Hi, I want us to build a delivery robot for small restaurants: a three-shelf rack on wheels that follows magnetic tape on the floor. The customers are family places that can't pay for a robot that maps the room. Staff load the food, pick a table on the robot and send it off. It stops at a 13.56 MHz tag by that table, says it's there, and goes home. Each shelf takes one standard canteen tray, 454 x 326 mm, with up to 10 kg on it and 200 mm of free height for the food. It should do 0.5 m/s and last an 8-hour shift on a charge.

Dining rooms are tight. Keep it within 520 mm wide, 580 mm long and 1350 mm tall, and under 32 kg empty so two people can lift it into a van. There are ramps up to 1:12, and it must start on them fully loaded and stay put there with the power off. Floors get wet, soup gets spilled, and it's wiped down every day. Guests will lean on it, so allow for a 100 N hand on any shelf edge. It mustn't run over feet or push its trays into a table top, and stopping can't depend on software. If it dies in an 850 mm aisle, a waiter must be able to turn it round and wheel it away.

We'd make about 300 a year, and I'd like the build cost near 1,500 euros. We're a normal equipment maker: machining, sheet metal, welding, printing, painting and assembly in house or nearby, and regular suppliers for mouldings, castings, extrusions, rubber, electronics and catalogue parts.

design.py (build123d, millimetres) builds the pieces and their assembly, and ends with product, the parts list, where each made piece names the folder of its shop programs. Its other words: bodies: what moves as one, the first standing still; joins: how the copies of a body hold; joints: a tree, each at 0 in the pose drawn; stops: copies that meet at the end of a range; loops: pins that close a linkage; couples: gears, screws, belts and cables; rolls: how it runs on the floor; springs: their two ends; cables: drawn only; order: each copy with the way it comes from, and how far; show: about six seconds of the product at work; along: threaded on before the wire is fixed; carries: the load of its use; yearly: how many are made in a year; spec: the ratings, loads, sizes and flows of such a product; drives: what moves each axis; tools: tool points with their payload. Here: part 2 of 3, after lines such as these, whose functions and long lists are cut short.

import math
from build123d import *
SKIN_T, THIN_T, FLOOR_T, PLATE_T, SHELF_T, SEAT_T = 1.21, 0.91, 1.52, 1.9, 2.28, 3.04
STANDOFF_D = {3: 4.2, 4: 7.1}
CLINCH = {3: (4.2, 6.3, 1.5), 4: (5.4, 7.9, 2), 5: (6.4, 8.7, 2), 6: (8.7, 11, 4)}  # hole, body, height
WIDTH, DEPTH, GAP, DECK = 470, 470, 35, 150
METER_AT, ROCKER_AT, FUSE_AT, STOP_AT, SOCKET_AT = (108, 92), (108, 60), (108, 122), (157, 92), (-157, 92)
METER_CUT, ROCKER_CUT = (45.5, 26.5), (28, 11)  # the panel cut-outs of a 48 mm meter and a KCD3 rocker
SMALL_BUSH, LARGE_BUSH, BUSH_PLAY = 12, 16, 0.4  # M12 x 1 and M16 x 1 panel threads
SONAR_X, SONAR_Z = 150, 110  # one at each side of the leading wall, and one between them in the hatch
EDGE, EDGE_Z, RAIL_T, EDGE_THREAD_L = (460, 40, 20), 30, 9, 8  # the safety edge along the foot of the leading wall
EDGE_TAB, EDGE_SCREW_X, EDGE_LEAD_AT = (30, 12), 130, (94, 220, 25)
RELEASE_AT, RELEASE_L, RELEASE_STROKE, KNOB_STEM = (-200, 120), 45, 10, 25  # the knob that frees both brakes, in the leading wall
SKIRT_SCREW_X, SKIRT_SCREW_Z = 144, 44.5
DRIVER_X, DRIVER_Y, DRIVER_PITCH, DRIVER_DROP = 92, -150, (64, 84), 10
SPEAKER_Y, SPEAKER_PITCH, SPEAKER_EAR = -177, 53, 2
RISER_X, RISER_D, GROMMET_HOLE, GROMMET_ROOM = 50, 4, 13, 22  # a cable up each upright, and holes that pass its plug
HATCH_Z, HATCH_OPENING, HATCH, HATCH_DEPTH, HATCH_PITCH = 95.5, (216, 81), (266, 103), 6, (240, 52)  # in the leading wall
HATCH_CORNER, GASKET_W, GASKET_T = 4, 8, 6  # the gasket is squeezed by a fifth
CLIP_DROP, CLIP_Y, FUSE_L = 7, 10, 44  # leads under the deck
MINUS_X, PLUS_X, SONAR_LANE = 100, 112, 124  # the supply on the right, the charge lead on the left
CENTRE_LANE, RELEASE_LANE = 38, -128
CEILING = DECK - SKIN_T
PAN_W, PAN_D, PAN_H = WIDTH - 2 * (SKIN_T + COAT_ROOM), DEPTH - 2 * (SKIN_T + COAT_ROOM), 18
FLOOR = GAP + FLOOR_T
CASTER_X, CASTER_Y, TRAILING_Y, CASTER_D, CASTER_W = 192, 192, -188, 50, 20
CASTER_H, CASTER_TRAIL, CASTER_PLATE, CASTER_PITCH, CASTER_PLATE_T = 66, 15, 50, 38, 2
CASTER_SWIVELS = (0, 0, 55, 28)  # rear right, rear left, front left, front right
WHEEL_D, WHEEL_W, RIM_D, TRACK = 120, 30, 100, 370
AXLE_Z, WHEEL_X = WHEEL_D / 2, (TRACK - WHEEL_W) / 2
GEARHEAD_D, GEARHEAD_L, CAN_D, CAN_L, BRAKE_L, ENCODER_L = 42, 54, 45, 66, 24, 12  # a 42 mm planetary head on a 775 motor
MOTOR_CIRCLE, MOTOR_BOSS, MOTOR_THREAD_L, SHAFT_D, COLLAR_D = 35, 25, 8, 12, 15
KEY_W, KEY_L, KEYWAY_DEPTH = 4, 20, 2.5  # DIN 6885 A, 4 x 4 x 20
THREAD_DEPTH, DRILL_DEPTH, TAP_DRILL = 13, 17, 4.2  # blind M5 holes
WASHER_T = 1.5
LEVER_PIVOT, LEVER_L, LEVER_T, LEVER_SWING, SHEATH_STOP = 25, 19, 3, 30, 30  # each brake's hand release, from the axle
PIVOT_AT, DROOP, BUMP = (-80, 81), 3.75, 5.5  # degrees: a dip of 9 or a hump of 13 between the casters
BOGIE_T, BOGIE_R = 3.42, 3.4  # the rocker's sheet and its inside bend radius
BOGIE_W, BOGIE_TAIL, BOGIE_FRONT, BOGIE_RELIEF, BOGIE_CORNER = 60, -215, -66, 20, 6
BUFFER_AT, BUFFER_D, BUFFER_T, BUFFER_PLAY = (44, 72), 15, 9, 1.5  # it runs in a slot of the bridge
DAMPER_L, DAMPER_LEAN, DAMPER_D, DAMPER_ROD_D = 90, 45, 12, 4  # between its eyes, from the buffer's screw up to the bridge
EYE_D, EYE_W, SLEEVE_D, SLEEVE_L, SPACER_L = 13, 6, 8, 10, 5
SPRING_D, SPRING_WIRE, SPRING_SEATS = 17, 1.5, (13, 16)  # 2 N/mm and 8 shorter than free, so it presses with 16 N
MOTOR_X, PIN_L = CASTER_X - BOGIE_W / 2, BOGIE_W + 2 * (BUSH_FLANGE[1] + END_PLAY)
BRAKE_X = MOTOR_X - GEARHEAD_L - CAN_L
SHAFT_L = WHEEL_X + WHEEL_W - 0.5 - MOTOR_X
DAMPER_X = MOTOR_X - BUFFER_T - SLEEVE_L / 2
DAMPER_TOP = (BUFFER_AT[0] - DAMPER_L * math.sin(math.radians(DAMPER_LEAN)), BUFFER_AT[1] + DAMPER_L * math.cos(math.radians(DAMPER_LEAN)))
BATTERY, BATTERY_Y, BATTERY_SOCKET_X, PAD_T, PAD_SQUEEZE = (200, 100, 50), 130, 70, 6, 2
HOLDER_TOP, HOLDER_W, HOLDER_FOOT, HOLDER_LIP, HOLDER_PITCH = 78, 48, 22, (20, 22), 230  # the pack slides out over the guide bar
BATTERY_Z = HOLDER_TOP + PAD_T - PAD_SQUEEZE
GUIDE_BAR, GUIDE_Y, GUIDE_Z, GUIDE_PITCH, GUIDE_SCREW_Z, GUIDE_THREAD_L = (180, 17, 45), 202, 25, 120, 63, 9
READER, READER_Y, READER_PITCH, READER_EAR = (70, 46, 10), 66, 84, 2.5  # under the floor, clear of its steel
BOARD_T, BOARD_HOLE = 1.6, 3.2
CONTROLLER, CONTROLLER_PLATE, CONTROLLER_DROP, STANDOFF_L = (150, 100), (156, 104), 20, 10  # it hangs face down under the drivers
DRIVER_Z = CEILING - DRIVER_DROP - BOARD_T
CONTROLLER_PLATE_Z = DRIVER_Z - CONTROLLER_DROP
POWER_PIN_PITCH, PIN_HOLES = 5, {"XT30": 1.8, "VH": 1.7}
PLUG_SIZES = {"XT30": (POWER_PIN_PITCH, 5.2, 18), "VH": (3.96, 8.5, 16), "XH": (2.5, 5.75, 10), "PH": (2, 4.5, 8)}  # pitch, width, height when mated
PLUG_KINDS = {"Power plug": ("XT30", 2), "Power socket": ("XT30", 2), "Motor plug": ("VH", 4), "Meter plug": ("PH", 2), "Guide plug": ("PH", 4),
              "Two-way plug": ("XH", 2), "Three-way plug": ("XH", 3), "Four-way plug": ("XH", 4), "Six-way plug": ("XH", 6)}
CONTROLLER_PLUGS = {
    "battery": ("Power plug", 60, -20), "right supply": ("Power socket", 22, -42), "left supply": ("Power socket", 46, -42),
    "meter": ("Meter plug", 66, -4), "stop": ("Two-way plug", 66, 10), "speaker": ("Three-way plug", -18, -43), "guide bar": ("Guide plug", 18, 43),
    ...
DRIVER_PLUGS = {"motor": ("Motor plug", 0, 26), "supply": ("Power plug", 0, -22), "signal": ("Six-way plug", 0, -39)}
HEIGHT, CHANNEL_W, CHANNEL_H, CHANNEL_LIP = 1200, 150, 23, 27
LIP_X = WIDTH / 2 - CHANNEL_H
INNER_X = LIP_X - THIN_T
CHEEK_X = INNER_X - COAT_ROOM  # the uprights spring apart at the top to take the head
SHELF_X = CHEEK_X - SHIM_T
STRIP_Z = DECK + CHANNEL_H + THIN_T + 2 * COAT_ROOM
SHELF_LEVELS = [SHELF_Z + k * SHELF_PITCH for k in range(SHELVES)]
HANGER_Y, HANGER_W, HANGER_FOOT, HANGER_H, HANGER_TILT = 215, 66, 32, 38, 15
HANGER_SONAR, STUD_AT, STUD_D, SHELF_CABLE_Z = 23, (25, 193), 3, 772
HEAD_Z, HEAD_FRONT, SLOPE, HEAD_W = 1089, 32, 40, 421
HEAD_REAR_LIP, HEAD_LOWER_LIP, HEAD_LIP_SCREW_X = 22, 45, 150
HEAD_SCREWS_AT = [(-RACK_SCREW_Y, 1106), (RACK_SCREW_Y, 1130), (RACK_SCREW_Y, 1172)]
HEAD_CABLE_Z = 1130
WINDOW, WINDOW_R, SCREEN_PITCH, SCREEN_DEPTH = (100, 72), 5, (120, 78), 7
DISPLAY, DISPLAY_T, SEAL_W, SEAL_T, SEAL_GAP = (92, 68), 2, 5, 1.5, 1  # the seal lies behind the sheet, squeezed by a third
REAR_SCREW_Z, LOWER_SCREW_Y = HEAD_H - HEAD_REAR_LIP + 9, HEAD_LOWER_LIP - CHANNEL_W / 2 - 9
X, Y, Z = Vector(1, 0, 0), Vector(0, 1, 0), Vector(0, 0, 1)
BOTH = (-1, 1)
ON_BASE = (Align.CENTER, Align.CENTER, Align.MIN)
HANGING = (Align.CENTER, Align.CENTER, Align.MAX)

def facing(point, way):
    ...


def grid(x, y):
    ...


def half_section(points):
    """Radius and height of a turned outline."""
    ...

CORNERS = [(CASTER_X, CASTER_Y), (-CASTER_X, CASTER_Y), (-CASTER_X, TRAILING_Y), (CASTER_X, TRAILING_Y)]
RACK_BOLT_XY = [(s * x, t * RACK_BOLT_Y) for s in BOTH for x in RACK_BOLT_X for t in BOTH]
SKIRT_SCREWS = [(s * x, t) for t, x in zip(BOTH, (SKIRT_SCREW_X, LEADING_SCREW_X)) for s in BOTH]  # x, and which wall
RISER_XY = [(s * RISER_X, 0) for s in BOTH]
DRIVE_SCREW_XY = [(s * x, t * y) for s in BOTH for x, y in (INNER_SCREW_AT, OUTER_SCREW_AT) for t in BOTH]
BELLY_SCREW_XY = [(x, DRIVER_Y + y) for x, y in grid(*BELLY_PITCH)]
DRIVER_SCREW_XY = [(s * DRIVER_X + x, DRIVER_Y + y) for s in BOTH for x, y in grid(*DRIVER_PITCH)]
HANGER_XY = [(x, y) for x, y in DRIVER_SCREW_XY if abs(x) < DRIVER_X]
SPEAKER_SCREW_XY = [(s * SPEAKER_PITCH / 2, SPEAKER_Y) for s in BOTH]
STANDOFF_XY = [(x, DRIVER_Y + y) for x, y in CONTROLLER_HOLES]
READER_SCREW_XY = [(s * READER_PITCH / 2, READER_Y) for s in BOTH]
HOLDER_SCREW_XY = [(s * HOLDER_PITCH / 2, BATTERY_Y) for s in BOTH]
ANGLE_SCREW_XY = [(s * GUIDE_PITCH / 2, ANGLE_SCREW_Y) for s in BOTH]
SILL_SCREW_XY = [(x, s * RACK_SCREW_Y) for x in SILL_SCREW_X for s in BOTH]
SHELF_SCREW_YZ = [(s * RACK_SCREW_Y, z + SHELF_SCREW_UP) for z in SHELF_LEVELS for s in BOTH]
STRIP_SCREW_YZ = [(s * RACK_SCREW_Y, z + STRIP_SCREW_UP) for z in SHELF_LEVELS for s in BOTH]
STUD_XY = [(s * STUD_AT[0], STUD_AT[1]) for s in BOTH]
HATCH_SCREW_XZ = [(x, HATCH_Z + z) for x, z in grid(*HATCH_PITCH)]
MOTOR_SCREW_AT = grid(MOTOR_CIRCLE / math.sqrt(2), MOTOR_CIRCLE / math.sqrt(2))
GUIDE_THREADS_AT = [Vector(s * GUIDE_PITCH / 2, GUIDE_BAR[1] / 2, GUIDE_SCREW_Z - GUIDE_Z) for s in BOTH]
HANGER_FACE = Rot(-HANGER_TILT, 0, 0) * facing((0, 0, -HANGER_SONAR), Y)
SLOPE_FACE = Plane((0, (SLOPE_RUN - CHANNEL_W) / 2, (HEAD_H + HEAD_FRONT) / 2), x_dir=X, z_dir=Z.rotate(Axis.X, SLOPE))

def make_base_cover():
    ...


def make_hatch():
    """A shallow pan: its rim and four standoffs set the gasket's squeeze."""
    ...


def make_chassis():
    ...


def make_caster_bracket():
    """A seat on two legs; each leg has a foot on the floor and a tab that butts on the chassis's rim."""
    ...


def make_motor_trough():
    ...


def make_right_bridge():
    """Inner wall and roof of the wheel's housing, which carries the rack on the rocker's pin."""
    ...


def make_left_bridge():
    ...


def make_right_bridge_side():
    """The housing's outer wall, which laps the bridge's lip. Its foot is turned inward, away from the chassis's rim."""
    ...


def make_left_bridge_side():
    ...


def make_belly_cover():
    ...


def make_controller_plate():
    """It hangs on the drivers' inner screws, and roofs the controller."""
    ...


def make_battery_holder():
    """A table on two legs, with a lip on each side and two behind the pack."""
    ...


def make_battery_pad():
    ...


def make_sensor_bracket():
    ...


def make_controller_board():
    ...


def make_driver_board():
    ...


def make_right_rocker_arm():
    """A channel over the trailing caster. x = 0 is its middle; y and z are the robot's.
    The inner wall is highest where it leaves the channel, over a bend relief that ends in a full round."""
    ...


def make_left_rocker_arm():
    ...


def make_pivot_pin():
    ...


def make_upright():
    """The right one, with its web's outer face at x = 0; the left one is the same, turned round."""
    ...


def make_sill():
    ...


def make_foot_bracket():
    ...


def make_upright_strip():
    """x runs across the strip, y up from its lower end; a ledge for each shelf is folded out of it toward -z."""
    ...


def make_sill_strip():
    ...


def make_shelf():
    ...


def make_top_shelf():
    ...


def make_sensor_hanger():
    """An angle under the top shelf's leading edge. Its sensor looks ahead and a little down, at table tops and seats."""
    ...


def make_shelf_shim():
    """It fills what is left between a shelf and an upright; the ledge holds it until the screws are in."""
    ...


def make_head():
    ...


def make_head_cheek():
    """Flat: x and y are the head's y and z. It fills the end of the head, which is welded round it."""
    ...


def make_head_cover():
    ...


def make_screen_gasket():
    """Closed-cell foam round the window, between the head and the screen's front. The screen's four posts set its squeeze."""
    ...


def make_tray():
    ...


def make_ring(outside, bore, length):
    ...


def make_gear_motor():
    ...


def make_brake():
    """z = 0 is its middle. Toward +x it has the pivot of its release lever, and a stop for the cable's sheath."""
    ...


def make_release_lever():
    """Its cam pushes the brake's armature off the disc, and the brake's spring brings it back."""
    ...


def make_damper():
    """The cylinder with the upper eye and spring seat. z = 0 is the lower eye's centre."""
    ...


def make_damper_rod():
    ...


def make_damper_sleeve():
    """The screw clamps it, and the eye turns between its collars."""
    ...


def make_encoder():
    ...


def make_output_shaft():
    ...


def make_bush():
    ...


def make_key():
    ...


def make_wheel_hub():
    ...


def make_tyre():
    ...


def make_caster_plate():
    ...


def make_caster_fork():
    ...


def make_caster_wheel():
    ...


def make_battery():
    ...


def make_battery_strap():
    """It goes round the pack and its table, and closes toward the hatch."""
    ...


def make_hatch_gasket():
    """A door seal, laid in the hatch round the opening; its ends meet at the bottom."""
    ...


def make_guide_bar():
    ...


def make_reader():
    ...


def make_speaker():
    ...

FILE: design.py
def snap_case(bezel, rise, cut_out, depth):
    """A case that snaps into a panel: z = 0 is the panel's outer face."""
    w, h = cut_out[0] - 0.5, cut_out[1] - 0.5
    with BuildPart() as case:
        Box(*bezel, rise, align=ON_BASE)
        chamfer(case.edges().group_by(Axis.Z)[-1], 0.6)
        Box(w, h, depth, align=HANGING)
        with BuildSketch(Plane.XZ):
            catch = -SKIN_T - 0.25
            Polygon((-w / 2 - 0.8, catch), (-w / 2, catch - 5), (w / 2, catch - 5), (w / 2 + 0.8, catch), align=None)
        extrude(amount=h / 4, both=True)
        with Locations(*[(s * (w / 2 - 1.6), 0, 0) for s in BOTH]):
            Box(1.2, h, depth - 2, align=HANGING, mode=Mode.SUBTRACT)  # frees the two latches
    return case.part


def solder_tags(pitch, top):
    with BuildPart() as tags:
        with Locations(*[(s * pitch / 2, 0, top) for s in BOTH]):
            Box(0.8, 4.8, 7, align=HANGING)
    return tags.part


def make_voltmeter():
    with BuildPart() as meter:
        add(snap_case((52, 30), 2.5, METER_CUT, 18))
        with Locations((0, 0, 2.5)):
            Box(40, 19, 1, align=HANGING, mode=Mode.SUBTRACT)
        with Locations((0, 0, 0.8)):
            add(make_meter_window(), mode=Mode.SUBTRACT)
        with Locations((0, 0, -18)):
            Box(8, 6, 3, align=HANGING)  # keyed socket
    return meter.part


def make_meter_window():
    with BuildPart() as window:
        Box(42, 21, 1, align=ON_BASE)
    return window.part


def make_main_switch():
    with BuildPart() as switch:
        add(snap_case((34, 15), 2, ROCKER_CUT, 17))
        with Locations((0, 0, 2)):
            Box(22, 9, 4, align=HANGING, mode=Mode.SUBTRACT)
        add(solder_tags(12, -17))
    return switch.part


def make_rocker():
    with BuildPart() as rocker:
        with BuildSketch(Plane.XZ):
            Polygon((-10.8, -2), (10.8, -2), (10.8, 2.4), (0, 3.2), (-10.8, 6), align=None)
        extrude(amount=4.3, both=True)
    return rocker.part


def panel_bush(bezel, rise, thread, depth):
    """A round panel fitting: its bezel, 12 of thread behind the panel's face, and its body."""
    with BuildPart() as bush:
        Cylinder(bezel / 2, rise, align=ON_BASE)
        chamfer(bush.edges().sort_by(Axis.Z)[-1], 0.7)
        Cylinder(thread / 2, 12, align=HANGING)
        Cylinder(thread / 2 - 0.8, depth, align=HANGING)
    return bush.part


def make_fuse_holder():
    with BuildPart() as holder:
        add(panel_bush(16, 2.5, SMALL_BUSH, 24))
        Cylinder(6, 6, align=ON_BASE)
        with Locations((0, 0, 6)):
            Box(8, 1.2, 2, mode=Mode.SUBTRACT)
        add(solder_tags(6, -24))
    return holder.part


def make_charge_socket():
    with BuildPart() as socket:
        add(panel_bush(18, 2.5, SMALL_BUSH, 16))
        with Locations((0, 0, -7)):
            add(make_ring(5.7, 2, 10), mode=Mode.SUBTRACT)  # takes a 5.5 x 2.1 plug
        add(solder_tags(4, -16))
    return socket.part


def make_stop_switch():
    with BuildPart() as switch:
        add(panel_bush(21, 4, LARGE_BUSH, 24))
        with Locations((0, 0, 4)):
            Hole(7.6, 3)
        add(solder_tags(4, -24))
    return switch.part


def make_stop_button():
    with BuildPart() as button:
        Cylinder(7.5, 7, align=ON_BASE)
        fillet(button.edges().sort_by(Axis.Z)[-1], 1.5)
    return button.part


def make_release_control():
    """Two Bowden cables and the lead of its switch leave its tail."""
    with BuildPart() as control:
        add(panel_bush(21, 4, LARGE_BUSH, RELEASE_L))
        with Locations((0, 0, 4)):
            Hole(3.05, KNOB_STEM + 5)
        with Locations(facing((0, 0, -RELEASE_L), -Z)):
            Hole(5, RELEASE_L - KNOB_STEM)
    return control.part


def make_release_knob():
    """Pulled out and given a quarter turn, it stays."""
    with BuildPart() as knob:
        revolve(half_section([(0, -KNOB_STEM), (3, -KNOB_STEM), (3, 4), (6, 4), (6, 10), (14, 13), (14, 19), (0, 19)]), Axis.Z)
        fillet(knob.edges().filter_by(GeomType.CIRCLE).sort_by(Axis.Z)[-1], 3)
    return knob.part


def make_edge_rail():
    with BuildPart() as rail:
        Box(EDGE[0], RAIL_T, EDGE[2], align=(Align.CENTER, Align.MIN, Align.CENTER))  # a C section with two sliding nuts
        with Locations(*[facing((s * EDGE_SCREW_X, 0, 0), -Y) for s in BOTH]):
            Hole(2, EDGE_THREAD_L)
    return rail.part


def make_safety_edge():
    """A hollow rubber profile with end caps. The contact chain in its nose opens at a touch, and 25 of travel follow."""
    length, depth, height = EDGE
    with BuildPart() as edge:
        with BuildSketch(Plane.YZ) as profile:
            with Locations((RAIL_T, 0)):
                Rectangle(depth - RAIL_T, height, align=(Align.MIN, Align.CENTER))
            fillet(profile.vertices().group_by(Axis.X)[-1], 0.4 * height)
        extrude(amount=length / 2, both=True)  # drawn solid
    return edge.part


def make_sonar():
    with BuildPart() as sonar:
        add(panel_bush(21, 2, LARGE_BUSH, 32))
        with Locations((0, 0, 2)):
            Hole(6.5, 0.6)
    return sonar.part


def make_screen_board():
    """z = 0 is the head's inner face, on which its four tapped posts stand. The glass is bonded flush into its front frame."""
    with BuildPart() as board:
        with Locations((0, 0, -SCREEN_DEPTH)):
            Box(SCREEN_PITCH[0] + 8, SCREEN_PITCH[1] + 8, BOARD_T, align=HANGING)
            Box(*(size + 2 * SEAL_W + 1 for size in WINDOW), SCREEN_DEPTH - SEAL_GAP, align=ON_BASE)
            with Locations((30, 0, -BOARD_T)):
                Box(12, 6, PLUG_SIZES["XH"][2], align=HANGING)  # keyed socket
        with Locations((0, 0, -SEAL_GAP)):
            Box(*DISPLAY, DISPLAY_T, align=HANGING, mode=Mode.SUBTRACT)
        with Locations(*grid(*SCREEN_PITCH)):
            Cylinder(3, SCREEN_DEPTH, align=HANGING)
            Hole(1.5, SCREEN_DEPTH)
    return board.part


def make_screen_glass():
    with BuildPart() as glass:
        Box(*DISPLAY, DISPLAY_T, align=HANGING)
    return glass.part


def make_power_plug():  # an XT30 pair, mated
    with BuildPart() as plug:
        with BuildSketch() as outline:
            Rectangle(10.2, 5.2)
            chamfer(outline.vertices().group_by(Axis.X)[0], 1.5)
        extrude(amount=PLUG_SIZES["XT30"][2])
        with GridLocations(POWER_PIN_PITCH, 0, 2, 1):
            Cylinder(PIN_HOLES["XT30"] / 2 - 0.15, BOARD_T + 1, align=HANGING)
    return plug.part


def make_signal_plug(kind):  # a JST header with its housing in it
    series, ways = PLUG_KINDS[kind]
    pitch, width, height = PLUG_SIZES[series]
    with BuildPart() as plug:
        Box(pitch * (ways + 1), width, 0.7 * height, align=ON_BASE)
        Box(pitch * ways + 0.8, 0.7 * width, height, align=ON_BASE)
        with Locations((0, -width / 2, 0.7 * height)):
            Box(pitch * ways - 2, 0.8, 4, align=HANGING, mode=Mode.SUBTRACT)  # key
    return plug.part


def make_controller_spacer():
    with BuildPart() as spacer:
        extrude(key_socket(0, 5.5), -CONTROLLER_DROP)
        Cylinder(1.5, 6, align=ON_BASE)
        with Locations(facing((0, 0, -CONTROLLER_DROP), -Z)):
            Hole(1.5, 8)
    return spacer.part


def make_blanking_plug():
    with BuildPart() as plug:
        r, lip, low, high = GROMMET_HOLE / 2, GROMMET_HOLE / 2 + 1.5, -1.5, SKIN_T + 1.5
        revolve(half_section([(0, low), (r, low), (lip, 0), (r, 0), (r, SKIN_T), (lip, SKIN_T), (r, high), (0, high)]), Axis.Z)
    return plug.part


def make_grommet():
    with BuildPart() as grommet:
        add(make_blanking_plug())
        Hole(RISER_D / 2)  # slit, and squeezed shut on the cable
    return grommet.part


def make_cable_clip():
    with BuildPart() as clip:
        with BuildSketch(Plane.XZ):
            Rectangle(10, 1.5, align=(Align.CENTER, Align.MAX))
            Rectangle(3, CLIP_DROP, align=(Align.CENTER, Align.MAX))
            with Locations((0, -CLIP_DROP)):
                Circle(3.2)
                Circle(2.1, mode=Mode.SUBTRACT)
                Rectangle(2, 4, align=(Align.CENTER, Align.MAX), mode=Mode.SUBTRACT)
        extrude(amount=7, both=True)
    return clip.part


def make_charge_fuse():
    with BuildPart() as holder:
        Box(12, FUSE_L / 2, CLIP_DROP, align=HANGING)
        with Locations(facing((0, 0, -CLIP_DROP), Y)):
            Cylinder(5.5, FUSE_L)
    return holder.part


# ---------------------------------------------------------------- standard parts

def shank(d, length):
    return [(0, -length), (0.39 * d, -length), (d / 2, 0.11 * d - length), (d / 2, 0)]


def key_socket(top, across):
    with BuildSketch(Plane.XY.offset(top)) as socket:
        RegularPolygon(across / 2, 6, major_radius=False)
    return socket.sketch


def make_button_screw(d, length):  # ISO 7380
    head, height, key = {3: (5.7, 1.65, 2), 4: (7.6, 2.2, 2.5), 5: (9.5, 2.75, 3), 6: (10.5, 3.3, 4)}[d]
    with BuildPart() as screw:
        with BuildSketch(Plane.XZ):
            with BuildLine():
                rim, crown = (head / 2, 0.15 * height), (0.62 * key, height)
                Polyline(crown, (0, height), *shank(d, length), (head / 2, 0), rim)
                RadiusArc(rim, crown, -0.6 * head)
            make_face()
        revolve(axis=Axis.Z)
        extrude(key_socket(height, key), -0.6 * height, mode=Mode.SUBTRACT)
    return screw.part


def make_cap_screw(d, length):  # ISO 4762
    head, key = {5: (8.5, 4), 6: (10, 5)}[d]
    with BuildPart() as screw:
        revolve(half_section([*shank(d, length), (head / 2, 0), (head / 2, 0.9 * d), (head / 2 - 0.1 * d, d), (0, d)]), Axis.Z)
        extrude(key_socket(d, key), -0.55 * d, mode=Mode.SUBTRACT)
    return screw.part


def make_nut(d, across, height):
    with BuildPart() as nut:
        extrude(key_socket(0, across), height)
        Hole(d / 2)
    return nut.part


def make_lock_nut(d):  # ISO 10511
    with BuildPart() as nut:
        extrude(key_socket(0, 5.5), 2.4)
        Cylinder(2.6, 4, align=ON_BASE)
        Hole(d / 2)
    return nut.part


def make_stud(d, length):  # self-clinching, with a flush head
    with BuildPart() as stud:
        revolve(half_section([*[(r, -z) for r, z in shank(d, length)], (0, 0)]), Axis.Z)
    return stud.part


def make_clinch_nut(d):
    hole, body, height = CLINCH[d]
    with BuildPart() as nut:
        Cylinder(body / 2, height, align=ON_BASE)
        Cylinder(hole / 2, 0.9, align=HANGING)
        Hole(d / 2)
    return nut.part


# ---------------------------------------------------------------- places

SIDES = [Rot(0, 0, 180), Rot(0, 0, 0)]  # left, right


def on_axle(x, across=0, up=0):
    return Pos(x, across, AXLE_Z + up) * Location(Plane.YZ)


def each_side(*places):
    return [side * place for side in SIDES for place in places]


def on_front(at, out=0):
    return Pos(at[0], -DEPTH / 2 - out, at[1]) * Location(Plane.XZ)


def level(points, z, way=Z):
    return [facing((x, y, z), way) for x, y in points]


def on_uprights(points, x, way):
    """Places on both uprights that face outward (1) or inward (-1)."""
    return [facing((s * x, y, z), X * s * way) for s in BOTH for y, z in points]


def on_rockers(at, *places):
    """Places on a line across both rockers: (how far outboard of the rocker's middle, 1 to face outward or -1 inward)."""
    return [facing((s * (CASTER_X + x), *at), X * s * way) for s in BOTH for x, way in places]


def on_hatch(y):
    return [facing((x, y, z), Y) for x, z in HATCH_SCREW_XZ]


def on_skirt(y, way):
    return [facing((x, t * y, SKIRT_SCREW_Z), Y * t * way) for x, t in SKIRT_SCREWS]


def on_head_lips(inward, way):
    return [*[facing((s * HEAD_LIP_SCREW_X, CHANNEL_W / 2 - inward, HEAD_Z + REAR_SCREW_Z), Y * way) for s in BOTH],
            *[facing((s * HEAD_LIP_SCREW_X, LOWER_SCREW_Y, HEAD_Z + inward), -Z * way) for s in BOTH]]


CASTER_SCREW_XY = [(x + i, y + j) for x, y in CORNERS for i, j in grid(CASTER_PITCH, CASTER_PITCH)]
FORKS = [Pos(x, y, CASTER_H) * Rot(0, 0, a) for (x, y), a in zip(CORNERS, CASTER_SWIVELS)]
CASTER_WHEELS = [fork * facing((0, -CASTER_TRAIL, CASTER_D / 2 - CASTER_H), X) for fork in FORKS]
CHARGE_FUSE_XY = (-PLUS_X, CLIP_Y)
CLIP_XY = [(s * x, y) for s in BOTH for x in (MINUS_X, PLUS_X, SONAR_LANE) for y in (CLIP_Y, BATTERY_Y) if (s * x, y) != CHARGE_FUSE_XY]
CLIP_XY += [(CENTRE_LANE, y) for y in (CLIP_Y + 20, BATTERY_Y)]
CLIPS_AT = [*level(CLIP_XY, CEILING), Pos(EDGE_LEAD_AT[0], BATTERY_Y, HOLDER_TOP - PLATE_T),
            *[Pos(x, y, SHELF_LEVELS[-1]) * Rot(0, 0, turn) for x, y, turn in ((0, 120, 0), (0, 30, 0), (-30, 0, 90), (-140, 0, 90))]]
IN_CHEEKS, IN_STRIPS = on_uprights([(0, HEAD_CABLE_Z)], CHEEK_X - SKIN_T, 1), on_uprights([(0, SHELF_CABLE_Z)], INNER_X, 1)
GROMMETS_AT = [*level(RISER_XY, CEILING), IN_STRIPS[0], IN_CHEEKS[1], Pos(*EDGE_LEAD_AT[:2], GAP + (FLOOR_T - SKIN_T) / 2)]
DAMPERS_AT = [Pos(s * DAMPER_X, *BUFFER_AT) * Rot(DAMPER_LEAN, 0, 0) for s in BOTH]
BRAKES_AT = [on_axle(s * (BRAKE_X - BRAKE_L / 2)) for s in BOTH]
RELEASE_PLACE = facing((RELEASE_AT[0], DEPTH / 2, RELEASE_AT[1]), Y)
HANGER_AT = Pos(0, HANGER_Y, SHELF_LEVELS[-1])
HATCH_AT = Pos(0, DEPTH / 2 + HATCH_DEPTH, HATCH_Z) * Location(Plane.XZ)
CONTROLLER_PLATE_AT = Pos(0, DRIVER_Y, CONTROLLER_PLATE_Z) * Rot(0, 180, 0)
CONTROLLER_AT = CONTROLLER_PLATE_AT * Pos(0, 0, STANDOFF_L)
DRIVERS_AT = [Pos(s * DRIVER_X, DRIVER_Y, CEILING - DRIVER_DROP) * Rot(0, 180, 0) for s in BOTH]
SONARS_AT = [*[facing((s * SONAR_X, DEPTH / 2, SONAR_Z), Y) for s in BOTH], HANGER_AT * HANGER_FACE, facing((0, DEPTH / 2 + HATCH_DEPTH, SONAR_Z), Y)]
LARGE_BUSHES = [on_front(STOP_AT), *SONARS_AT, RELEASE_PLACE]
SCREEN_AT = Pos(0, 0, HEAD_Z) * Location(SLOPE_FACE) * Pos(0, 0, -SKIN_T)
BOARDS = [("Controller board-1", CONTROLLER_AT, CONTROLLER_PLUGS), *[(f"Driver board-{k + 1}", at, DRIVER_PLUGS) for k, at in enumerate(DRIVERS_AT)]]
PLUGS = {kind: [(board, at * Pos(x, y, BOARD_T)) for board, at, plugs in BOARDS for n, x, y in plugs.values() if n == kind] for kind in PLUG_KINDS}

# Fasteners: what is bought, and where each copy stands. Those of the drives and casters go in with thread locker.
FASTENERS = {
    "Skirt nut": ("CLINCH M4", on_skirt(PAN_D / 2 - FLOOR_T, -1)),
    "Floor nut": ("CLINCH M4", level(HOLDER_SCREW_XY + ANGLE_SCREW_XY, GAP, -Z)),
    "Reader nut": ("CLINCH M3", level(READER_SCREW_XY, FLOOR)),
    "Belly nut": ("CLINCH M4", level(BELLY_SCREW_XY, FLOOR)),
    "Hatch standoff": (f"STANDOFF M4x{HATCH_DEPTH}", on_hatch(DEPTH / 2 - SKIN_T)),
    "Buffer nut": ("CLINCH M5", on_rockers(BUFFER_AT, (BOGIE_T - BOGIE_W / 2, 1))),
    "Damper nut": ("CLINCH M5", on_rockers(DAMPER_TOP, (-PIN_L / 2, 1))),
    "Bridge nut": ("CLINCH M5", level(DRIVE_SCREW_XY, FLOOR + PLATE_T)),
    "Caster nut": ("CLINCH M5", [facing((x, y, CASTER_H + (SEAT_T if y > 0 else BOGIE_T)), Z) for x, y in CASTER_SCREW_XY]),
    "Rack nut": ("CLINCH M6", level(RACK_BOLT_XY, CEILING - PLATE_T, -Z)),
    "Sill nut": ("CLINCH M4", level(SILL_SCREW_XY, DECK + CHANNEL_H - SKIN_T, -Z)),
    "Upright nut": ("CLINCH M4", on_uprights(SHELF_SCREW_YZ + STRIP_SCREW_YZ, LIP_X + SKIN_T, 1)),
    "Head nut": ("CLINCH M5", on_uprights(HEAD_SCREWS_AT, LIP_X + SKIN_T, 1)),
    "Lip nut": ("CLINCH M4", on_head_lips(THIN_T + SKIN_T, -1)),
    "Standoff": (f"STANDOFF M3x{STANDOFF_L}", level(STANDOFF_XY, CONTROLLER_PLATE_Z, -Z)),
    "Shelf stud": (f"STUD M{STUD_D}x10", level(STUD_XY, SHELF_LEVELS[-1] + SHELF_T, -Z)),
    "Caster screw": ("ISO7380 M5x8", level(CASTER_SCREW_XY, CASTER_H - CASTER_PLATE_T, -Z)),
    "Motor screw": ("ISO7380 M4x10", each_side(*[on_axle(MOTOR_X + BOGIE_T, *at) for at in MOTOR_SCREW_AT])),

    "Wheel screw": ("ISO7380 M5x12", each_side(on_axle(WHEEL_X + WHEEL_W + WASHER_T))),
    "Pivot screw": ("ISO7380 M5x12", on_rockers(PIVOT_AT, *[(s * (PIN_L / 2 + PLATE_T), s) for s in BOTH])),
    "Buffer screw": ("ISO4762 M5x25", on_rockers(BUFFER_AT, (-BOGIE_W / 2 - BUFFER_T - SLEEVE_L, -1))),
    "Damper screw": ("ISO4762 M5x20", on_rockers(DAMPER_TOP, (-PIN_L / 2 - PLATE_T - SPACER_L - SLEEVE_L, -1))),
    "Drive screw": ("ISO7380 M5x8", level(DRIVE_SCREW_XY, GAP, -Z)),
    "Belly screw": ("ISO7380 M4x6", level(BELLY_SCREW_XY, GAP - SKIN_T, -Z)),
    "Hatch screw": ("ISO7380 M4x6", on_hatch(DEPTH / 2 + HATCH_DEPTH)),
    "Floor screw": ("ISO7380 M4x8", level(HOLDER_SCREW_XY + ANGLE_SCREW_XY, FLOOR + PLATE_T)),
    "Guide screw": ("ISO7380 M4x8", [facing((s * GUIDE_PITCH / 2, GUIDE_Y + PLATE_T, GUIDE_SCREW_Z), Y) for s in BOTH]),
    "Reader screw": ("ISO7380 M3x8", level(READER_SCREW_XY, GAP - READER_EAR, -Z)),
    "Controller screw": ("ISO7380 M3x6", level(STANDOFF_XY, CONTROLLER_PLATE_Z - STANDOFF_L - BOARD_T, -Z)),
    "Plate screw": ("ISO7380 M3x6", level(HANGER_XY, CONTROLLER_PLATE_Z - PLATE_T, -Z)),
    "Deck screw": ("ISO7380 M3x6", level(DRIVER_SCREW_XY, DECK)),
    "Driver screw": ("ISO7380 M3x6", level([at for at in DRIVER_SCREW_XY if at not in HANGER_XY], DRIVER_Z, -Z)),
    "Speaker screw": ("ISO7380 M3x10", level(SPEAKER_SCREW_XY, DECK)),
    "Speaker nut": ("ISO10511 M3", level(SPEAKER_SCREW_XY, CEILING - SPEAKER_EAR, -Z)),
    "Small panel nut": ("ISO4035 M12x1", [on_front(at, -SKIN_T) * Rot(180, 0, 0) for at in (FUSE_AT, SOCKET_AT)]),
    "Large panel nut": ("ISO4035 M16x1", [at * Pos(0, 0, -PLATE_T if at is SONARS_AT[2] else -SKIN_T) * Rot(180, 0, 0) for at in LARGE_BUSHES]),
    "Stud nut": (f"ISO10511 M{STUD_D}", level(STUD_XY, SHELF_LEVELS[-1] - PLATE_T, -Z)),
    "Edge screw": ("ISO7380 M4x8", [facing((s * EDGE_SCREW_X, DEPTH / 2 - SKIN_T, EDGE_Z), -Y) for s in BOTH]),
    "Skirt screw": ("ISO7380 M4x8", on_skirt(DEPTH / 2, 1)),
    "Rack bolt": ("ISO4762 M6x12", level(RACK_BOLT_XY, DECK + SKIN_T + PLATE_T)),
    "Sill screw": ("ISO7380 M4x6", level(SILL_SCREW_XY, DECK + CHANNEL_H + THIN_T)),
    "Strip screw": ("ISO7380 M4x6", on_uprights(STRIP_SCREW_YZ, INNER_X, -1)),
    "Shelf screw": ("ISO7380 M4x10", on_uprights(SHELF_SCREW_YZ, SHELF_X - SHELF_T, -1)),
    "Head screw": ("ISO7380 M5x8", on_uprights(HEAD_SCREWS_AT, CHEEK_X - SKIN_T, -1)),
    "Screen screw": ("ISO7380 M3x6", [SCREEN_AT * Pos(x, y, SKIN_T) for x, y in grid(*SCREEN_PITCH)]),
    "Lip screw": ("ISO7380 M4x6", on_head_lips(0, 1)),
}


def fitted(name):
    """All copies of one fastener, in their places."""
    bought, places = FASTENERS[name]
    standard, size = bought.split(" M")
    sizes = [int(n) for n in size.split("x")]
    part = {
        "ISO7380": make_button_screw, "ISO4762": make_cap_screw, "CLINCH": make_clinch_nut, "STUD": make_stud,
        "STANDOFF": lambda d, length: make_ring(STANDOFF_D[d], d, length),
        "ISO10511": make_lock_nut, "ISO4035": lambda d, pitch: make_nut(d, 1.5 * d, d / 2),
    }[standard](*sizes)
    return [place * part for place in places]


def copies(part, places):
    return [place * part for place in places]


def plugs(kind):
    return copies(make_power_plug() if PLUG_KINDS[kind][0] == "XT30" else make_signal_plug(kind), [at for _, at in PLUGS[kind]])


if __name__ == "__main__":
    assembly = Compound(children=[
        Pos(0, 0, GAP) * make_chassis(),  # Chassis-1
        Pos(0, 0, GAP) * make_base_cover(),  # Base cover-1
        HATCH_AT * make_hatch(),  # Hatch-1
        HATCH_AT * Pos(0, 0, (SKIN_T + HATCH_DEPTH - GASKET_T) / 2) * make_hatch_gasket(),  # Hatch gasket-1
        Pos(0, DEPTH / 2, EDGE_Z) * make_edge_rail(),  # Edge rail-1
        Pos(0, DEPTH / 2, EDGE_Z) * make_safety_edge(),  # Safety edge-1
        Pos(0, 0, GAP) * make_motor_trough(),  # Motor trough-1
        Pos(0, DRIVER_Y, GAP - SKIN_T) * make_belly_cover(),  # Belly cover-1
        *copies(make_caster_bracket(), [Pos(x, y, FLOOR) * Rot(0, 0, 90 * k) for k, (x, y) in enumerate(CORNERS[:2])]),  # Caster bracket
        *copies(make_caster_plate(), level(CORNERS, CASTER_H)),  # Caster plate
        *copies(make_caster_fork(), FORKS),  # Caster fork
        *copies(make_caster_wheel(), CASTER_WHEELS),  # Caster wheel
        Pos(-CASTER_X, 0, 0) * make_left_bridge(),  # Left bridge-1
        Pos(CASTER_X, 0, 0) * make_right_bridge(),  # Right bridge-1
        Pos(-CASTER_X, 0, 0) * make_left_bridge_side(),  # Left bridge side-1
        Pos(CASTER_X, 0, 0) * make_right_bridge_side(),  # Right bridge side-1
        Pos(-CASTER_X, 0, 0) * make_left_rocker_arm(),  # Left rocker arm-1
        Pos(CASTER_X, 0, 0) * make_right_rocker_arm(),  # Right rocker arm-1
        *copies(make_pivot_pin(), on_rockers(PIVOT_AT, (-PIN_L / 2, 1))),  # Pivot pin
        *copies(make_bush(), on_rockers(PIVOT_AT, *[(s * BOGIE_W / 2, s) for s in BOTH])),  # Bush
        *copies(make_ring(BUFFER_D, 5.3, BUFFER_T), on_rockers(BUFFER_AT, (-BOGIE_W / 2, -1))),  # Buffer
        *copies(make_damper(), DAMPERS_AT),  # Damper
        *copies(make_damper_rod(), DAMPERS_AT),  # Damper rod
        *copies(make_ring(SPRING_D, SPRING_D - 2 * SPRING_WIRE, DAMPER_L - sum(SPRING_SEATS)), [at * Pos(0, 0, SPRING_SEATS[0]) for at in DAMPERS_AT]),  # Damper spring
        *copies(make_damper_sleeve(), on_rockers(BUFFER_AT, (DAMPER_X - CASTER_X, 1))),  # Lower sleeve
        *copies(make_damper_sleeve(), on_rockers(DAMPER_TOP, (-PIN_L / 2 - PLATE_T - SPACER_L - SLEEVE_L / 2, 1))),  # Upper sleeve
        *copies(make_ring(10, 5.3, SPACER_L), on_rockers(DAMPER_TOP, (-PIN_L / 2 - PLATE_T, -1))),  # Damper spacer
        *copies(make_key(), each_side(on_axle(TRACK / 2, 0, SHAFT_D / 2 - KEYWAY_DEPTH))),  # Key
        *copies(make_wheel_hub(), each_side(on_axle(WHEEL_X))),  # Wheel hub
        *copies(make_tyre(), each_side(on_axle(WHEEL_X))),  # Tyre
        *copies(make_ring(20, 5.3, WASHER_T), each_side(on_axle(WHEEL_X + WHEEL_W))),  # Wheel washer
        *copies(make_gear_motor(), each_side(on_axle(MOTOR_X))),  # Gear motor
        *copies(make_output_shaft(), each_side(on_axle(MOTOR_X))),  # Output shaft
        *copies(make_brake(), BRAKES_AT),  # Brake
        *copies(make_release_lever(), [at * Pos(LEVER_PIVOT, 0) for at in BRAKES_AT]),  # Release lever
        *copies(make_encoder(), each_side(on_axle(BRAKE_X - BRAKE_L))),  # Encoder
        Pos(0, BATTERY_Y, BATTERY_Z) * make_battery(),  # Battery-1
        Pos(0, BATTERY_Y, HOLDER_TOP) * make_battery_pad(),  # Battery pad-1
        Pos(0, BATTERY_Y, FLOOR) * make_battery_holder(),  # Battery holder-1
        Pos(0, BATTERY_Y, HOLDER_TOP - PLATE_T) * make_battery_strap(),  # Battery strap-1
        Pos(0, GUIDE_Y, FLOOR) * Rot(0, 0, 180) * make_sensor_bracket(),  # Sensor bracket-1
        Pos(0, GUIDE_Y - GUIDE_BAR[1] / 2, GUIDE_Z) * make_guide_bar(),  # Guide sensor-1
        Pos(0, READER_Y, GAP) * make_reader(),  # Tag reader-1
        CONTROLLER_PLATE_AT * make_controller_plate(),  # Controller plate-1
        CONTROLLER_AT * make_controller_board(),  # Controller board-1
        *copies(make_driver_board(), DRIVERS_AT),  # Driver board
        *copies(make_nut(3, 5.5, DRIVER_DROP), level(DRIVER_SCREW_XY, CEILING, -Z)),  # Driver spacer
        *copies(make_controller_spacer(), level(HANGER_XY, DRIVER_Z)),  # Controller spacer
        *plugs("Power plug"),  # Power plug
        *plugs("Power socket"),  # Power socket
        *plugs("Motor plug"),  # Motor plug
        *plugs("Meter plug"),  # Meter plug
        *plugs("Guide plug"),  # Guide plug
        *plugs("Two-way plug"),  # Two-way plug
        *plugs("Three-way plug"),  # Three-way plug
        *plugs("Four-way plug"),  # Four-way plug
        *plugs("Six-way plug"),  # Six-way plug
        Pos(0, SPEAKER_Y, CEILING) * Rot(0, 180, 0) * make_speaker(),  # Speaker-1
        on_front(METER_AT) * make_voltmeter(),  # Voltmeter-1
        on_front(METER_AT, 0.8) * make_meter_window(),  # Meter window-1
        on_front(ROCKER_AT) * make_main_switch(),  # Main switch-1
        on_front(ROCKER_AT) * make_rocker(),  # Rocker-1
        on_front(FUSE_AT) * make_fuse_holder(),  # Fuse holder-1
        on_front(SOCKET_AT) * make_charge_socket(),  # Charge socket-1
        on_front(STOP_AT) * make_stop_switch(),  # Stop switch-1
        on_front(STOP_AT, 1) * make_stop_button(),  # Stop button-1
        *copies(make_sonar(), SONARS_AT),  # Ultrasonic sensor
        RELEASE_PLACE * make_release_control(),  # Release control-1
        RELEASE_PLACE * make_release_knob(),  # Release knob-1
        *copies(make_grommet(), GROMMETS_AT),  # Grommet
        *copies(make_blanking_plug(), [IN_CHEEKS[0], IN_STRIPS[1]]),  # Blanking plug
        *copies(make_cable_clip(), CLIPS_AT),  # Cable clip
        Pos(*CHARGE_FUSE_XY, CEILING) * make_charge_fuse(),  # Charge fuse-1
        Pos(0, 0, DECK) * make_sill(),  # Sill-1
        *copies(make_upright(), each_side(Pos(WIDTH / 2, 0, DECK))),  # Upright
        *copies(make_foot_bracket(), each_side(Pos(WIDTH / 2 - SKIN_T, 0, DECK + SKIN_T))),  # Foot bracket
        Pos(0, 0, DECK + CHANNEL_H) * make_sill_strip(),  # Sill strip-1
        *copies(make_upright_strip(), each_side(Pos(INNER_X, 0, STRIP_Z) * Location(Plane.YZ))),  # Upright strip
        Pos(0, 0, HEAD_Z) * make_head(),  # Head-1
        *copies(make_head_cheek(), [Pos(x, 0, HEAD_Z) * Location(Plane.YZ) for x in (-CHEEK_X, CHEEK_X - SKIN_T)]),  # Head cheek
        Pos(0, 0, HEAD_Z) * make_head_cover(),  # Head cover-1
        SCREEN_AT * make_screen_board(),  # Screen board-1
        SCREEN_AT * Pos(0, 0, -SEAL_GAP) * make_screen_glass(),  # Touch screen-1
        SCREEN_AT * Pos(0, 0, -(SEAL_T + SEAL_GAP) / 2) * make_screen_gasket(),  # Screen gasket-1
        *copies(make_shelf(), [Pos(0, 0, z) for z in SHELF_LEVELS[:-1]]),  # Shelf
        Pos(0, 0, SHELF_LEVELS[-1]) * make_top_shelf(),  # Top shelf-1
        HANGER_AT * make_sensor_hanger(),  # Sensor hanger-1
        *copies(make_shelf_shim(), each_side(*[Pos(SHELF_X, 0, z) * Location(Plane.YZ) for z in SHELF_LEVELS])),  # Shelf shim
        Pos(0, 0, SHELF_LEVELS[0] + SHELF_T) * (tray := make_tray()),  # Black tray-1
        Pos(0, 0, SHELF_LEVELS[1] + SHELF_T) * tray,  # Orange tray-1
        Pos(0, 0, SHELF_LEVELS[2] + SHELF_T) * tray,  # Lime tray-1
        *fitted("Skirt nut"),  # Skirt nut
        *fitted("Floor nut"),  # Floor nut
        *fitted("Reader nut"),  # Reader nut
        *fitted("Belly nut"),  # Belly nut
        *fitted("Hatch standoff"),  # Hatch standoff
        *fitted("Buffer nut"),  # Buffer nut
        *fitted("Damper nut"),  # Damper nut
        *fitted("Bridge nut"),  # Bridge nut
        *fitted("Caster nut"),  # Caster nut
        *fitted("Rack nut"),  # Rack nut
        *fitted("Sill nut"),  # Sill nut
        *fitted("Upright nut"),  # Upright nut
        *fitted("Head nut"),  # Head nut
        *fitted("Lip nut"),  # Lip nut
        *fitted("Standoff"),  # Standoff
        *fitted("Shelf stud"),  # Shelf stud
        *fitted("Caster screw"),  # Caster screw
        *fitted("Motor screw"),  # Motor screw
        *fitted("Wheel screw"),  # Wheel screw
        *fitted("Pivot screw"),  # Pivot screw
        *fitted("Buffer screw"),  # Buffer screw
        *fitted("Damper screw"),  # Damper screw
        *fitted("Drive screw"),  # Drive screw
        *fitted("Belly screw"),  # Belly screw
        *fitted("Hatch screw"),  # Hatch screw
        *fitted("Floor screw"),  # Floor screw
        *fitted("Guide screw"),  # Guide screw
        *fitted("Reader screw"),  # Reader screw
        *fitted("Controller screw"),  # Controller screw
        *fitted("Plate screw"),  # Plate screw
        *fitted("Deck screw"),  # Deck screw
        *fitted("Driver screw"),  # Driver screw
        *fitted("Speaker screw"),  # Speaker screw
        *fitted("Speaker nut"),  # Speaker nut
        *fitted("Small panel nut"),  # Small panel nut
        *fitted("Large panel nut"),  # Large panel nut
        *fitted("Stud nut"),  # Stud nut
        *fitted("Edge screw"),  # Edge screw
        *fitted("Skirt screw"),  # Skirt screw
        *fitted("Rack bolt"),  # Rack bolt
        *fitted("Sill screw"),  # Sill screw
        *fitted("Strip screw"),  # Strip screw
        *fitted("Shelf screw"),  # Shelf screw
        *fitted("Head screw"),  # Head screw
        *fitted("Screen screw"),  # Screen screw
        *fitted("Lip screw"),  # Lip screw
    ])


# ---------------------------------------------------------------- product

def named(piece, *numbers):
    return [f"{piece}-{n}" for n in numbers]


def share(piece, each, unit):
    """The copies that belong to one of several like units, counted from 0."""
    return named(piece, *range(unit * each + 1, (unit + 1) * each + 1))


def every(fastener):
    return share(fastener, len(FASTENERS[fastener][1]), 0)


def put(names, way=Z, travel=60):
    return {"put": names, "from": [round(v, 4) + 0 for v in way], "travel": travel}


def normal(place):
    return Plane(place).z_dir


def drive_in(fastener, names=None, travel=20):
    """Steps that bring fasteners in along their own axes."""
    ways = {}
    for name, place in zip(every(fastener), FASTENERS[fastener][1]):
        if names is None or name in names:
            ways.setdefault(tuple(round(v, 4) + 0 for v in normal(place)), []).append(name)
    return [put(some, way, travel) for way, some in ways.items()]


def under_lips(fastener, names):
    """Steps that bring clinch nuts in through a channel's opening and under its lips."""
    steps = {}
    for name, place in zip(every(fastener), FASTENERS[fastener][1]):
        if name in names:
            way, inward = normal(place), Y * -math.copysign(30, place.position.Y)
            steps.setdefault(inward.Y, {"put": [], "path": [list(way * 3), list(inward), list(way * -30)]})["put"].append(name)
    return list(steps.values())


def group(name, *steps):
    return {"group": name, "steps": list(steps)}


def made(folder, material, finish, **more):
    return {"folder": folder, "material": material, "finish": finish, **more}


def bought(name, finish, grams, material=None, **more):
    return {"bought": name, "finish": finish, "grams": grams, **({"material": material} if material else {}), **more}


def thread(d, pitch, start, end, male=False):
    return {"male": male, "d": d, "pitch": pitch, "from": list(start), "to": list(end)}


def bush_thread(d):
    return [thread(d, 1, (0, 0, 0), (0, 0, -12), male=True)]


PAINT, STEEL, FRAME_STEEL, ALUMINIUM = "#dcdcd0 paint", "steel DC01", "mild steel S235", "aluminium 5052-H32"
GEAR_MOTOR = ("DC gear motor 18 V 35 W, 5000 rpm, with thermal cut-out, 51:1 planetary head for 7.5 N m and 250 N at the wheel, "
              "spring-applied brake 0.06 N m 3 W with hand release lever, and two-channel magnetic encoder")
DAMPER = "coil-over oil damper, 97 between eyes, stroke 22, spring 2 N/mm, 0.5 N s/mm"
RELEASE = "twin Bowden pull control M16, stroke 10, twist to lock, with normally closed switch 30 V 1 A"
SAFETY_EDGE = "safety edge 40 x 20 on aluminium rail, 460 long, normally closed contact chain, 30 V 1 A"
WHEEL, CASTER = "drive wheel 120 x 30, keyed bore 12", "swivel plate castor 50 mm, 35 kg"
METER, ROCKER, STOP = "panel voltmeter 5 to 30 V", "rocker switch KCD3, 30 V 20 A", "latching stop switch 16 mm, normally closed, 30 V 3 A"
SCREEN, TRAY = "serial touch screen 4.3 inch, front IP65, 5 V 1.2 W", "canteen tray 454 x 326"
JST_AMPS = {"VH": 10, "XH": 3, "PH": 2}
BRIGHT_SCREWS = ("Deck screw", "Speaker screw", "Screen screw", "Shelf screw")

PIECES = {
    "Chassis": made("chassis", FRAME_STEEL, PAINT),
    "Base cover": made("base_cover", STEEL, PAINT),
    "Caster bracket": made("caster_bracket", FRAME_STEEL, PAINT),
    "Left bridge": made("left_bridge", FRAME_STEEL, "zinc steel"),
    "Right bridge": made("right_bridge", FRAME_STEEL, "zinc steel"),
    "Left bridge side": made("left_bridge_side", FRAME_STEEL, "zinc steel"),
    "Right bridge side": made("right_bridge_side", FRAME_STEEL, "zinc steel"),
    "Motor trough": made("motor_trough", FRAME_STEEL, PAINT),
    "Belly cover": made("belly_cover", ALUMINIUM, "aluminium"),
    "Controller plate": made("controller_plate", ALUMINIUM, "aluminium"),
    "Hatch": made("hatch", ALUMINIUM, PAINT),
    "Left rocker arm": made("left_rocker_arm", FRAME_STEEL, "zinc steel"),
    "Right rocker arm": made("right_rocker_arm", FRAME_STEEL, "zinc steel"),
    "Pivot pin": made("pivot_pin", "stainless steel 303", "stainless steel"),
    "Battery holder": made("battery_holder", ALUMINIUM, "aluminium"),
    "Battery pad": made("battery_pad", "foam", "black foam"),
    "Sensor bracket": made("sensor_bracket", ALUMINIUM, "aluminium"),
    "Controller board": made("controller_board", "FR4", "green plastic"),
    "Driver board": made("driver_board", "FR4", "green plastic"),
    "Sill": made("sill", STEEL, PAINT),
    "Upright": made("upright", STEEL, PAINT),
    "Foot bracket": made("foot_bracket", STEEL, PAINT),
    "Sill strip": made("sill_strip", ALUMINIUM, PAINT),
    "Upright strip": made("upright_strip", ALUMINIUM, PAINT),
    "Head": made("head", ALUMINIUM, PAINT),
    "Head cheek": made("head_cheek", ALUMINIUM, PAINT),
    "Head cover": made("head_cover", ALUMINIUM, PAINT),
    "Shelf": made("shelf", ALUMINIUM, PAINT),
    "Top shelf": made("top_shelf", ALUMINIUM, PAINT),
    "Sensor hanger": made("sensor_hanger", ALUMINIUM, PAINT),
    "Screen gasket": made("screen_gasket", "foam", "black foam"),
    "Shelf shim": made("shelf_shim", ALUMINIUM, "black anodised aluminium"),
    "Black tray": bought(TRAY, "#1e1e20 plastic", 340, "PP"),
    "Orange tray": bought(TRAY + ", orange", "#f4764e plastic", 340, "PP"),
    "Lime tray": bought(TRAY + ", lime", "#d2ee4a plastic", 340, "PP"),
    "Caster plate": bought(CASTER, "zinc steel", 55, "steel"),
    "Caster fork": bought(CASTER, "blackened steel", 45, "steel"),
    "Caster wheel": bought(CASTER, "black plastic", 30, "PA6"),
    "Gear motor": bought(GEAR_MOTOR, "zinc steel", 760, "steel", threads=[thread(4, 0.7, (x, y, 0), (x, y, -MOTOR_THREAD_L)) for x, y in MOTOR_SCREW_AT]),
    "Output shaft": bought(GEAR_MOTOR, "steel", 60, "steel", threads=[thread(5, 0.8, (0, 0, SHAFT_L), (0, 0, SHAFT_L - THREAD_DEPTH))]),
    "Brake": bought(GEAR_MOTOR, "blackened steel", 160, "steel"),
    "Release lever": bought(GEAR_MOTOR, "zinc steel", 4, "steel"),
    "Encoder": bought(GEAR_MOTOR, "black plastic", 20, "ABS"),
    "Wheel hub": bought(WHEEL, "aluminium", 160, "aluminium"),
    "Tyre": bought(WHEEL, "black rubber", 115, "rubber"),
    "Wheel washer": bought("fender washer 5.3 x 20 x 1.5", "zinc steel", 3.4, "steel"),
    "Key": bought("parallel key DIN 6885 A 4 x 4 x 20", "steel", 2.4, "steel"),
    "Bush": bought("oiled sintered bronze flanged bush 10 x 13 x 10", "bronze", 4.5, "sintered bronze"),
    "Buffer": bought("rubber buffer 15 x 9 on a steel sleeve, bore 5.3", "black rubber", 3, "rubber NBR"),
    "Damper": bought(DAMPER, "black anodised aluminium", 18, "aluminium"),
    "Damper rod": bought(DAMPER, "steel", 9, "steel"),
    "Damper spring": bought(DAMPER, "zinc steel", 6, "spring steel"),
    "Lower sleeve": bought(DAMPER, "steel", 3, "steel"),
    "Upper sleeve": bought(DAMPER, "steel", 3, "steel"),
    "Damper spacer": bought("spacer 10 x 5, bore 5.3", "zinc steel", 2.2, "steel"),
    "Release control": bought(RELEASE, "black plastic", 70, "PA6", threads=bush_thread(LARGE_BUSH)),
    "Release knob": bought(RELEASE, "yellow plastic", 14, "PA6"),
    "Edge rail": bought(SAFETY_EDGE, "aluminium", 80, "aluminium",
                        threads=[thread(4, 0.7, (s * EDGE_SCREW_X, 0, 0), (s * EDGE_SCREW_X, EDGE_THREAD_L, 0)) for s in BOTH]),
    "Safety edge": bought(SAFETY_EDGE, "black rubber", 150, "rubber EPDM"),
    "Hatch gasket": bought("self-adhesive hollow D seal 8 x 6, 615 long", "black rubber", 10, "rubber EPDM"),
    "Battery strap": bought("hook-and-loop strap 25 x 450", "black fabric", 9, "fabric"),
    "Battery": bought("LiFePO4 battery pack 19.2 V 10 Ah, 20 A, with protection board and thermistor", "blue plastic", 1900),
    "Guide sensor": bought("magnetic guide sensor, 16 points, RS-485, 9 to 28 V 1 W", "black plastic", 170,
                           threads=[thread(4, 0.7, at, at - Y * GUIDE_THREAD_L) for at in GUIDE_THREADS_AT]),
    "Tag reader": bought("RFID reader 13.56 MHz, serial, 5 V 0.4 W", "dark grey plastic", 35, "ABS"),
    "Driver spacer": bought("hexagon spacer M3 x 10, tapped through", "brass", 1.6, "brass", threads=[thread(3, 0.5, (0, 0, 0), (0, 0, DRIVER_DROP))]),
    "Controller spacer": bought("hexagon spacer M3 x 20, male and female", "brass", 4, "brass",
                                threads=[thread(3, 0.5, (0, 0, 0), (0, 0, 6), male=True), thread(3, 0.5, (0, 0, -CONTROLLER_DROP), (0, 0, 8 - CONTROLLER_DROP))]),
    "Power plug": bought("XT30 plug and board socket, 15 A, pins on the board", "yellow plastic", 2, "PA6"),
    "Power socket": bought("XT30 plug and board socket, 15 A, pins on the lead", "yellow plastic", 2, "PA6"),
    **{kind: bought(f"JST {series} {n}-way plug and header, {JST_AMPS[series]} A", "white plastic", 0.3 * n, "PA6")
       for kind, (series, n) in PLUG_KINDS.items() if series in JST_AMPS},
    "Speaker": bought("speaker 40 mm, 8 ohm 2 W", "black plastic", 25),
    "Voltmeter": bought(METER, "black plastic", 16, "ABS"),
    "Meter window": bought(METER, "#c8202c plastic", 1, "acrylic"),
    "Main switch": bought(ROCKER, "black plastic", 8, "PA6"),
    "Rocker": bought(ROCKER, "#6a1c22 plastic", 1, "PC"),
    "Fuse holder": bought("panel fuse holder with fuse 5 x 20, 15 A", "black plastic", 7, "PBT-GF30 V0", threads=bush_thread(SMALL_BUSH)),
    "Charge socket": bought("panel DC socket 5.5 x 2.1, 30 V 5 A", "black plastic", 6, "PBT-GF30 V0", threads=bush_thread(SMALL_BUSH)),
    "Stop switch": bought(STOP, "#2a1416 plastic", 9, "PA6", threads=bush_thread(LARGE_BUSH)),
    "Stop button": bought(STOP, "#b0323c plastic", 1, "PC"),
    "Ultrasonic sensor": bought("ultrasonic range sensor M16 with plug, 60 degree beam, from 30 mm, 5 V 0.1 W", "black plastic", 18, "ABS", threads=bush_thread(LARGE_BUSH)),
    "Grommet": bought("split rubber grommet, hole 13, for a cable of 4", "black rubber", 0.9, "rubber EPDM"),
    "Blanking plug": bought("blind rubber grommet, hole 13", "black rubber", 0.9, "rubber EPDM"),
    "Cable clip": bought("stick-on cable clip, 4 mm", "white plastic", 0.8, "PA6"),
    "Charge fuse": bought("in-line fuse holder with fuse 5 x 20, 5 A, on a stick-on saddle", "black plastic", 6, "PA6"),
    "Screen board": bought(SCREEN, "#8c8c84 plastic", 85, threads=[thread(3, 0.5, (x, y, 0), (x, y, -SCREEN_DEPTH)) for x, y in grid(*SCREEN_PITCH)]),
    "Touch screen": bought(SCREEN, "#1c3c5c plastic", 30, "glass"),
    **{name: {"bought": kind, **({"finish": "zinc steel"} if name in BRIGHT_SCREWS else {})} for name, (kind, _) in FASTENERS.items()},
}

DRIVES = [(0, "left", -X), (1, "right", X)]
CASTERS = ["rear right", "rear left", "front left", "front right"]
TRAYS = ["Black tray-1", "Orange tray-1", "Lime tray-1"]
SHELF_COPIES = ["Shelf-1", "Shelf-2", "Top shelf-1"]


def of_drive(k, **pieces):
    """The copies in one drive, from how many it has of each piece."""
    return [name for piece, each in pieces.items() for name in share(piece.replace("_", " "), each, k)]


def plugs_on(board):
    return [f"{kind}-{k + 1}" for kind, places in PLUGS.items() for k, (on, _) in enumerate(places) if on == board]


ARMS = ["Left rocker arm-1", "Right rocker arm-1"]
BRIDGES = [("Left bridge-1", "Left bridge side-1"), ("Right bridge-1", "Right bridge side-1")]
BODIES = {"frame": ["Chassis-1"], "release knob": ["Release knob-1"]}
JOINTS = [{"name": "brake release", "type": "slide", "on": "frame", "moves": "release knob", "at": list(RELEASE_PLACE.position), "axis": [0, 1, 0],
           "range": [0, RELEASE_STROKE], "holds_by": ["Release knob-1", "Release control-1"]}]
STOPS, LOOPS, COUPLES, SPRINGS = [], [], [], []

for k, side, out in DRIVES:
    BODIES[f"{side} carrier"] = [ARMS[k], *of_drive(k, Bush=2, Gear_motor=1, Brake=1, Encoder=1, Motor_screw=4, Buffer=1, Buffer_screw=1, Buffer_nut=1),
                                 *of_drive(k, Lower_sleeve=1), *of_drive(k + 2, Caster_plate=1, Caster_screw=4, Caster_nut=4)]
    BODIES[f"{side} wheel"] = of_drive(k, Output_shaft=1, Key=1, Wheel_hub=1, Tyre=1, Wheel_washer=1, Wheel_screw=1)
    JOINTS += [
        {"name": f"{side} suspension", "type": "hinge", "on": "frame", "moves": f"{side} carrier", "at": [out.X * CASTER_X, *PIVOT_AT], "axis": [1, 0, 0],
         "range": [-DROOP, BUMP], "holds_by": "load"},  # the floor under its two wheels sets the rocker's angle
        {"name": f"{side} wheel", "type": "hinge", "on": f"{side} carrier", "moves": f"{side} wheel", "at": [out.X * TRACK / 2, 0, AXLE_Z], "axis": [-1, 0, 0]},
    ]
    STOPS += [{"joint": f"{side} suspension", "at": at, "between": [f"Buffer-{k + 1}", BRIDGES[k][0]]} for at in (-DROOP, BUMP)]
    foot, lower_seat, upper_seat, top = (list((DAMPERS_AT[k] * Pos(0, 0, z)).position) for z in (0, SPRING_SEATS[0], DAMPER_L - SPRING_SEATS[1], DAMPER_L))
    BODIES[f"{side} damper"], BODIES[f"{side} damper rod"] = of_drive(k, Damper=1, Damper_spring=1), of_drive(k, Damper_rod=1)
    BODIES[f"{side} release lever"] = of_drive(k, Release_lever=1)
    JOINTS += [
        {"name": f"{side} damper eye", "type": "hinge", "on": "frame", "moves": f"{side} damper", "at": top, "axis": [1, 0, 0]},
        {"name": f"{side} damper stroke", "type": "slide", "on": f"{side} damper", "moves": f"{side} damper rod", "at": foot, "axis": list(normal(DAMPERS_AT[k]))},
        {"name": f"{side} release", "type": "hinge", "on": f"{side} carrier", "moves": f"{side} release lever",
         "at": list((BRAKES_AT[k] * Pos(LEVER_PIVOT, 0)).position), "axis": [1, 0, 0], "range": [0, LEVER_SWING]},
    ]
    LOOPS.append({"between": [f"{side} damper rod", f"{side} carrier"], "at": foot, "axis": [1, 0, 0]})
    SPRINGS.append({"copy": f"Damper spring-{k + 1}", "from": [f"{side} damper", upper_seat], "to": [f"{side} damper rod", lower_seat]})
    COUPLES.append({"follows": f"{side} release", "drive": "brake release", "ratio": LEVER_SWING / RELEASE_STROKE, "cable": True})
for k, (corner, on) in enumerate(zip(CASTERS, ("frame", "frame", "left carrier", "right carrier"))):
    BODIES[f"{corner} fork"], BODIES[f"{corner} caster"] = [f"Caster fork-{k + 1}"], [f"Caster wheel-{k + 1}"]
    JOINTS += [
        {"name": f"{corner} swivel", "type": "hinge", "on": on, "moves": f"{corner} fork", "at": [*CORNERS[k], CASTER_H - 9], "axis": [0, 0, 1]},
        {"name": f"{corner} caster", "type": "hinge", "on": f"{corner} fork", "moves": f"{corner} caster",
         "at": list(CASTER_WHEELS[k].position), "axis": list(-normal(CASTER_WHEELS[k]))},
    ]

CHASSIS_NUTS = ("Skirt nut", "Floor nut", "Reader nut", "Belly nut")
ALL_CLIPS = share("Cable clip", len(CLIPS_AT), 0)
CLIPS, (HOLDER_CLIP, *SHELF_CLIPS) = ALL_CLIPS[:len(CLIP_XY)], ALL_CLIPS[len(CLIP_XY):]
SEATS = [*share("Caster bracket", 2, 0), *ARMS]
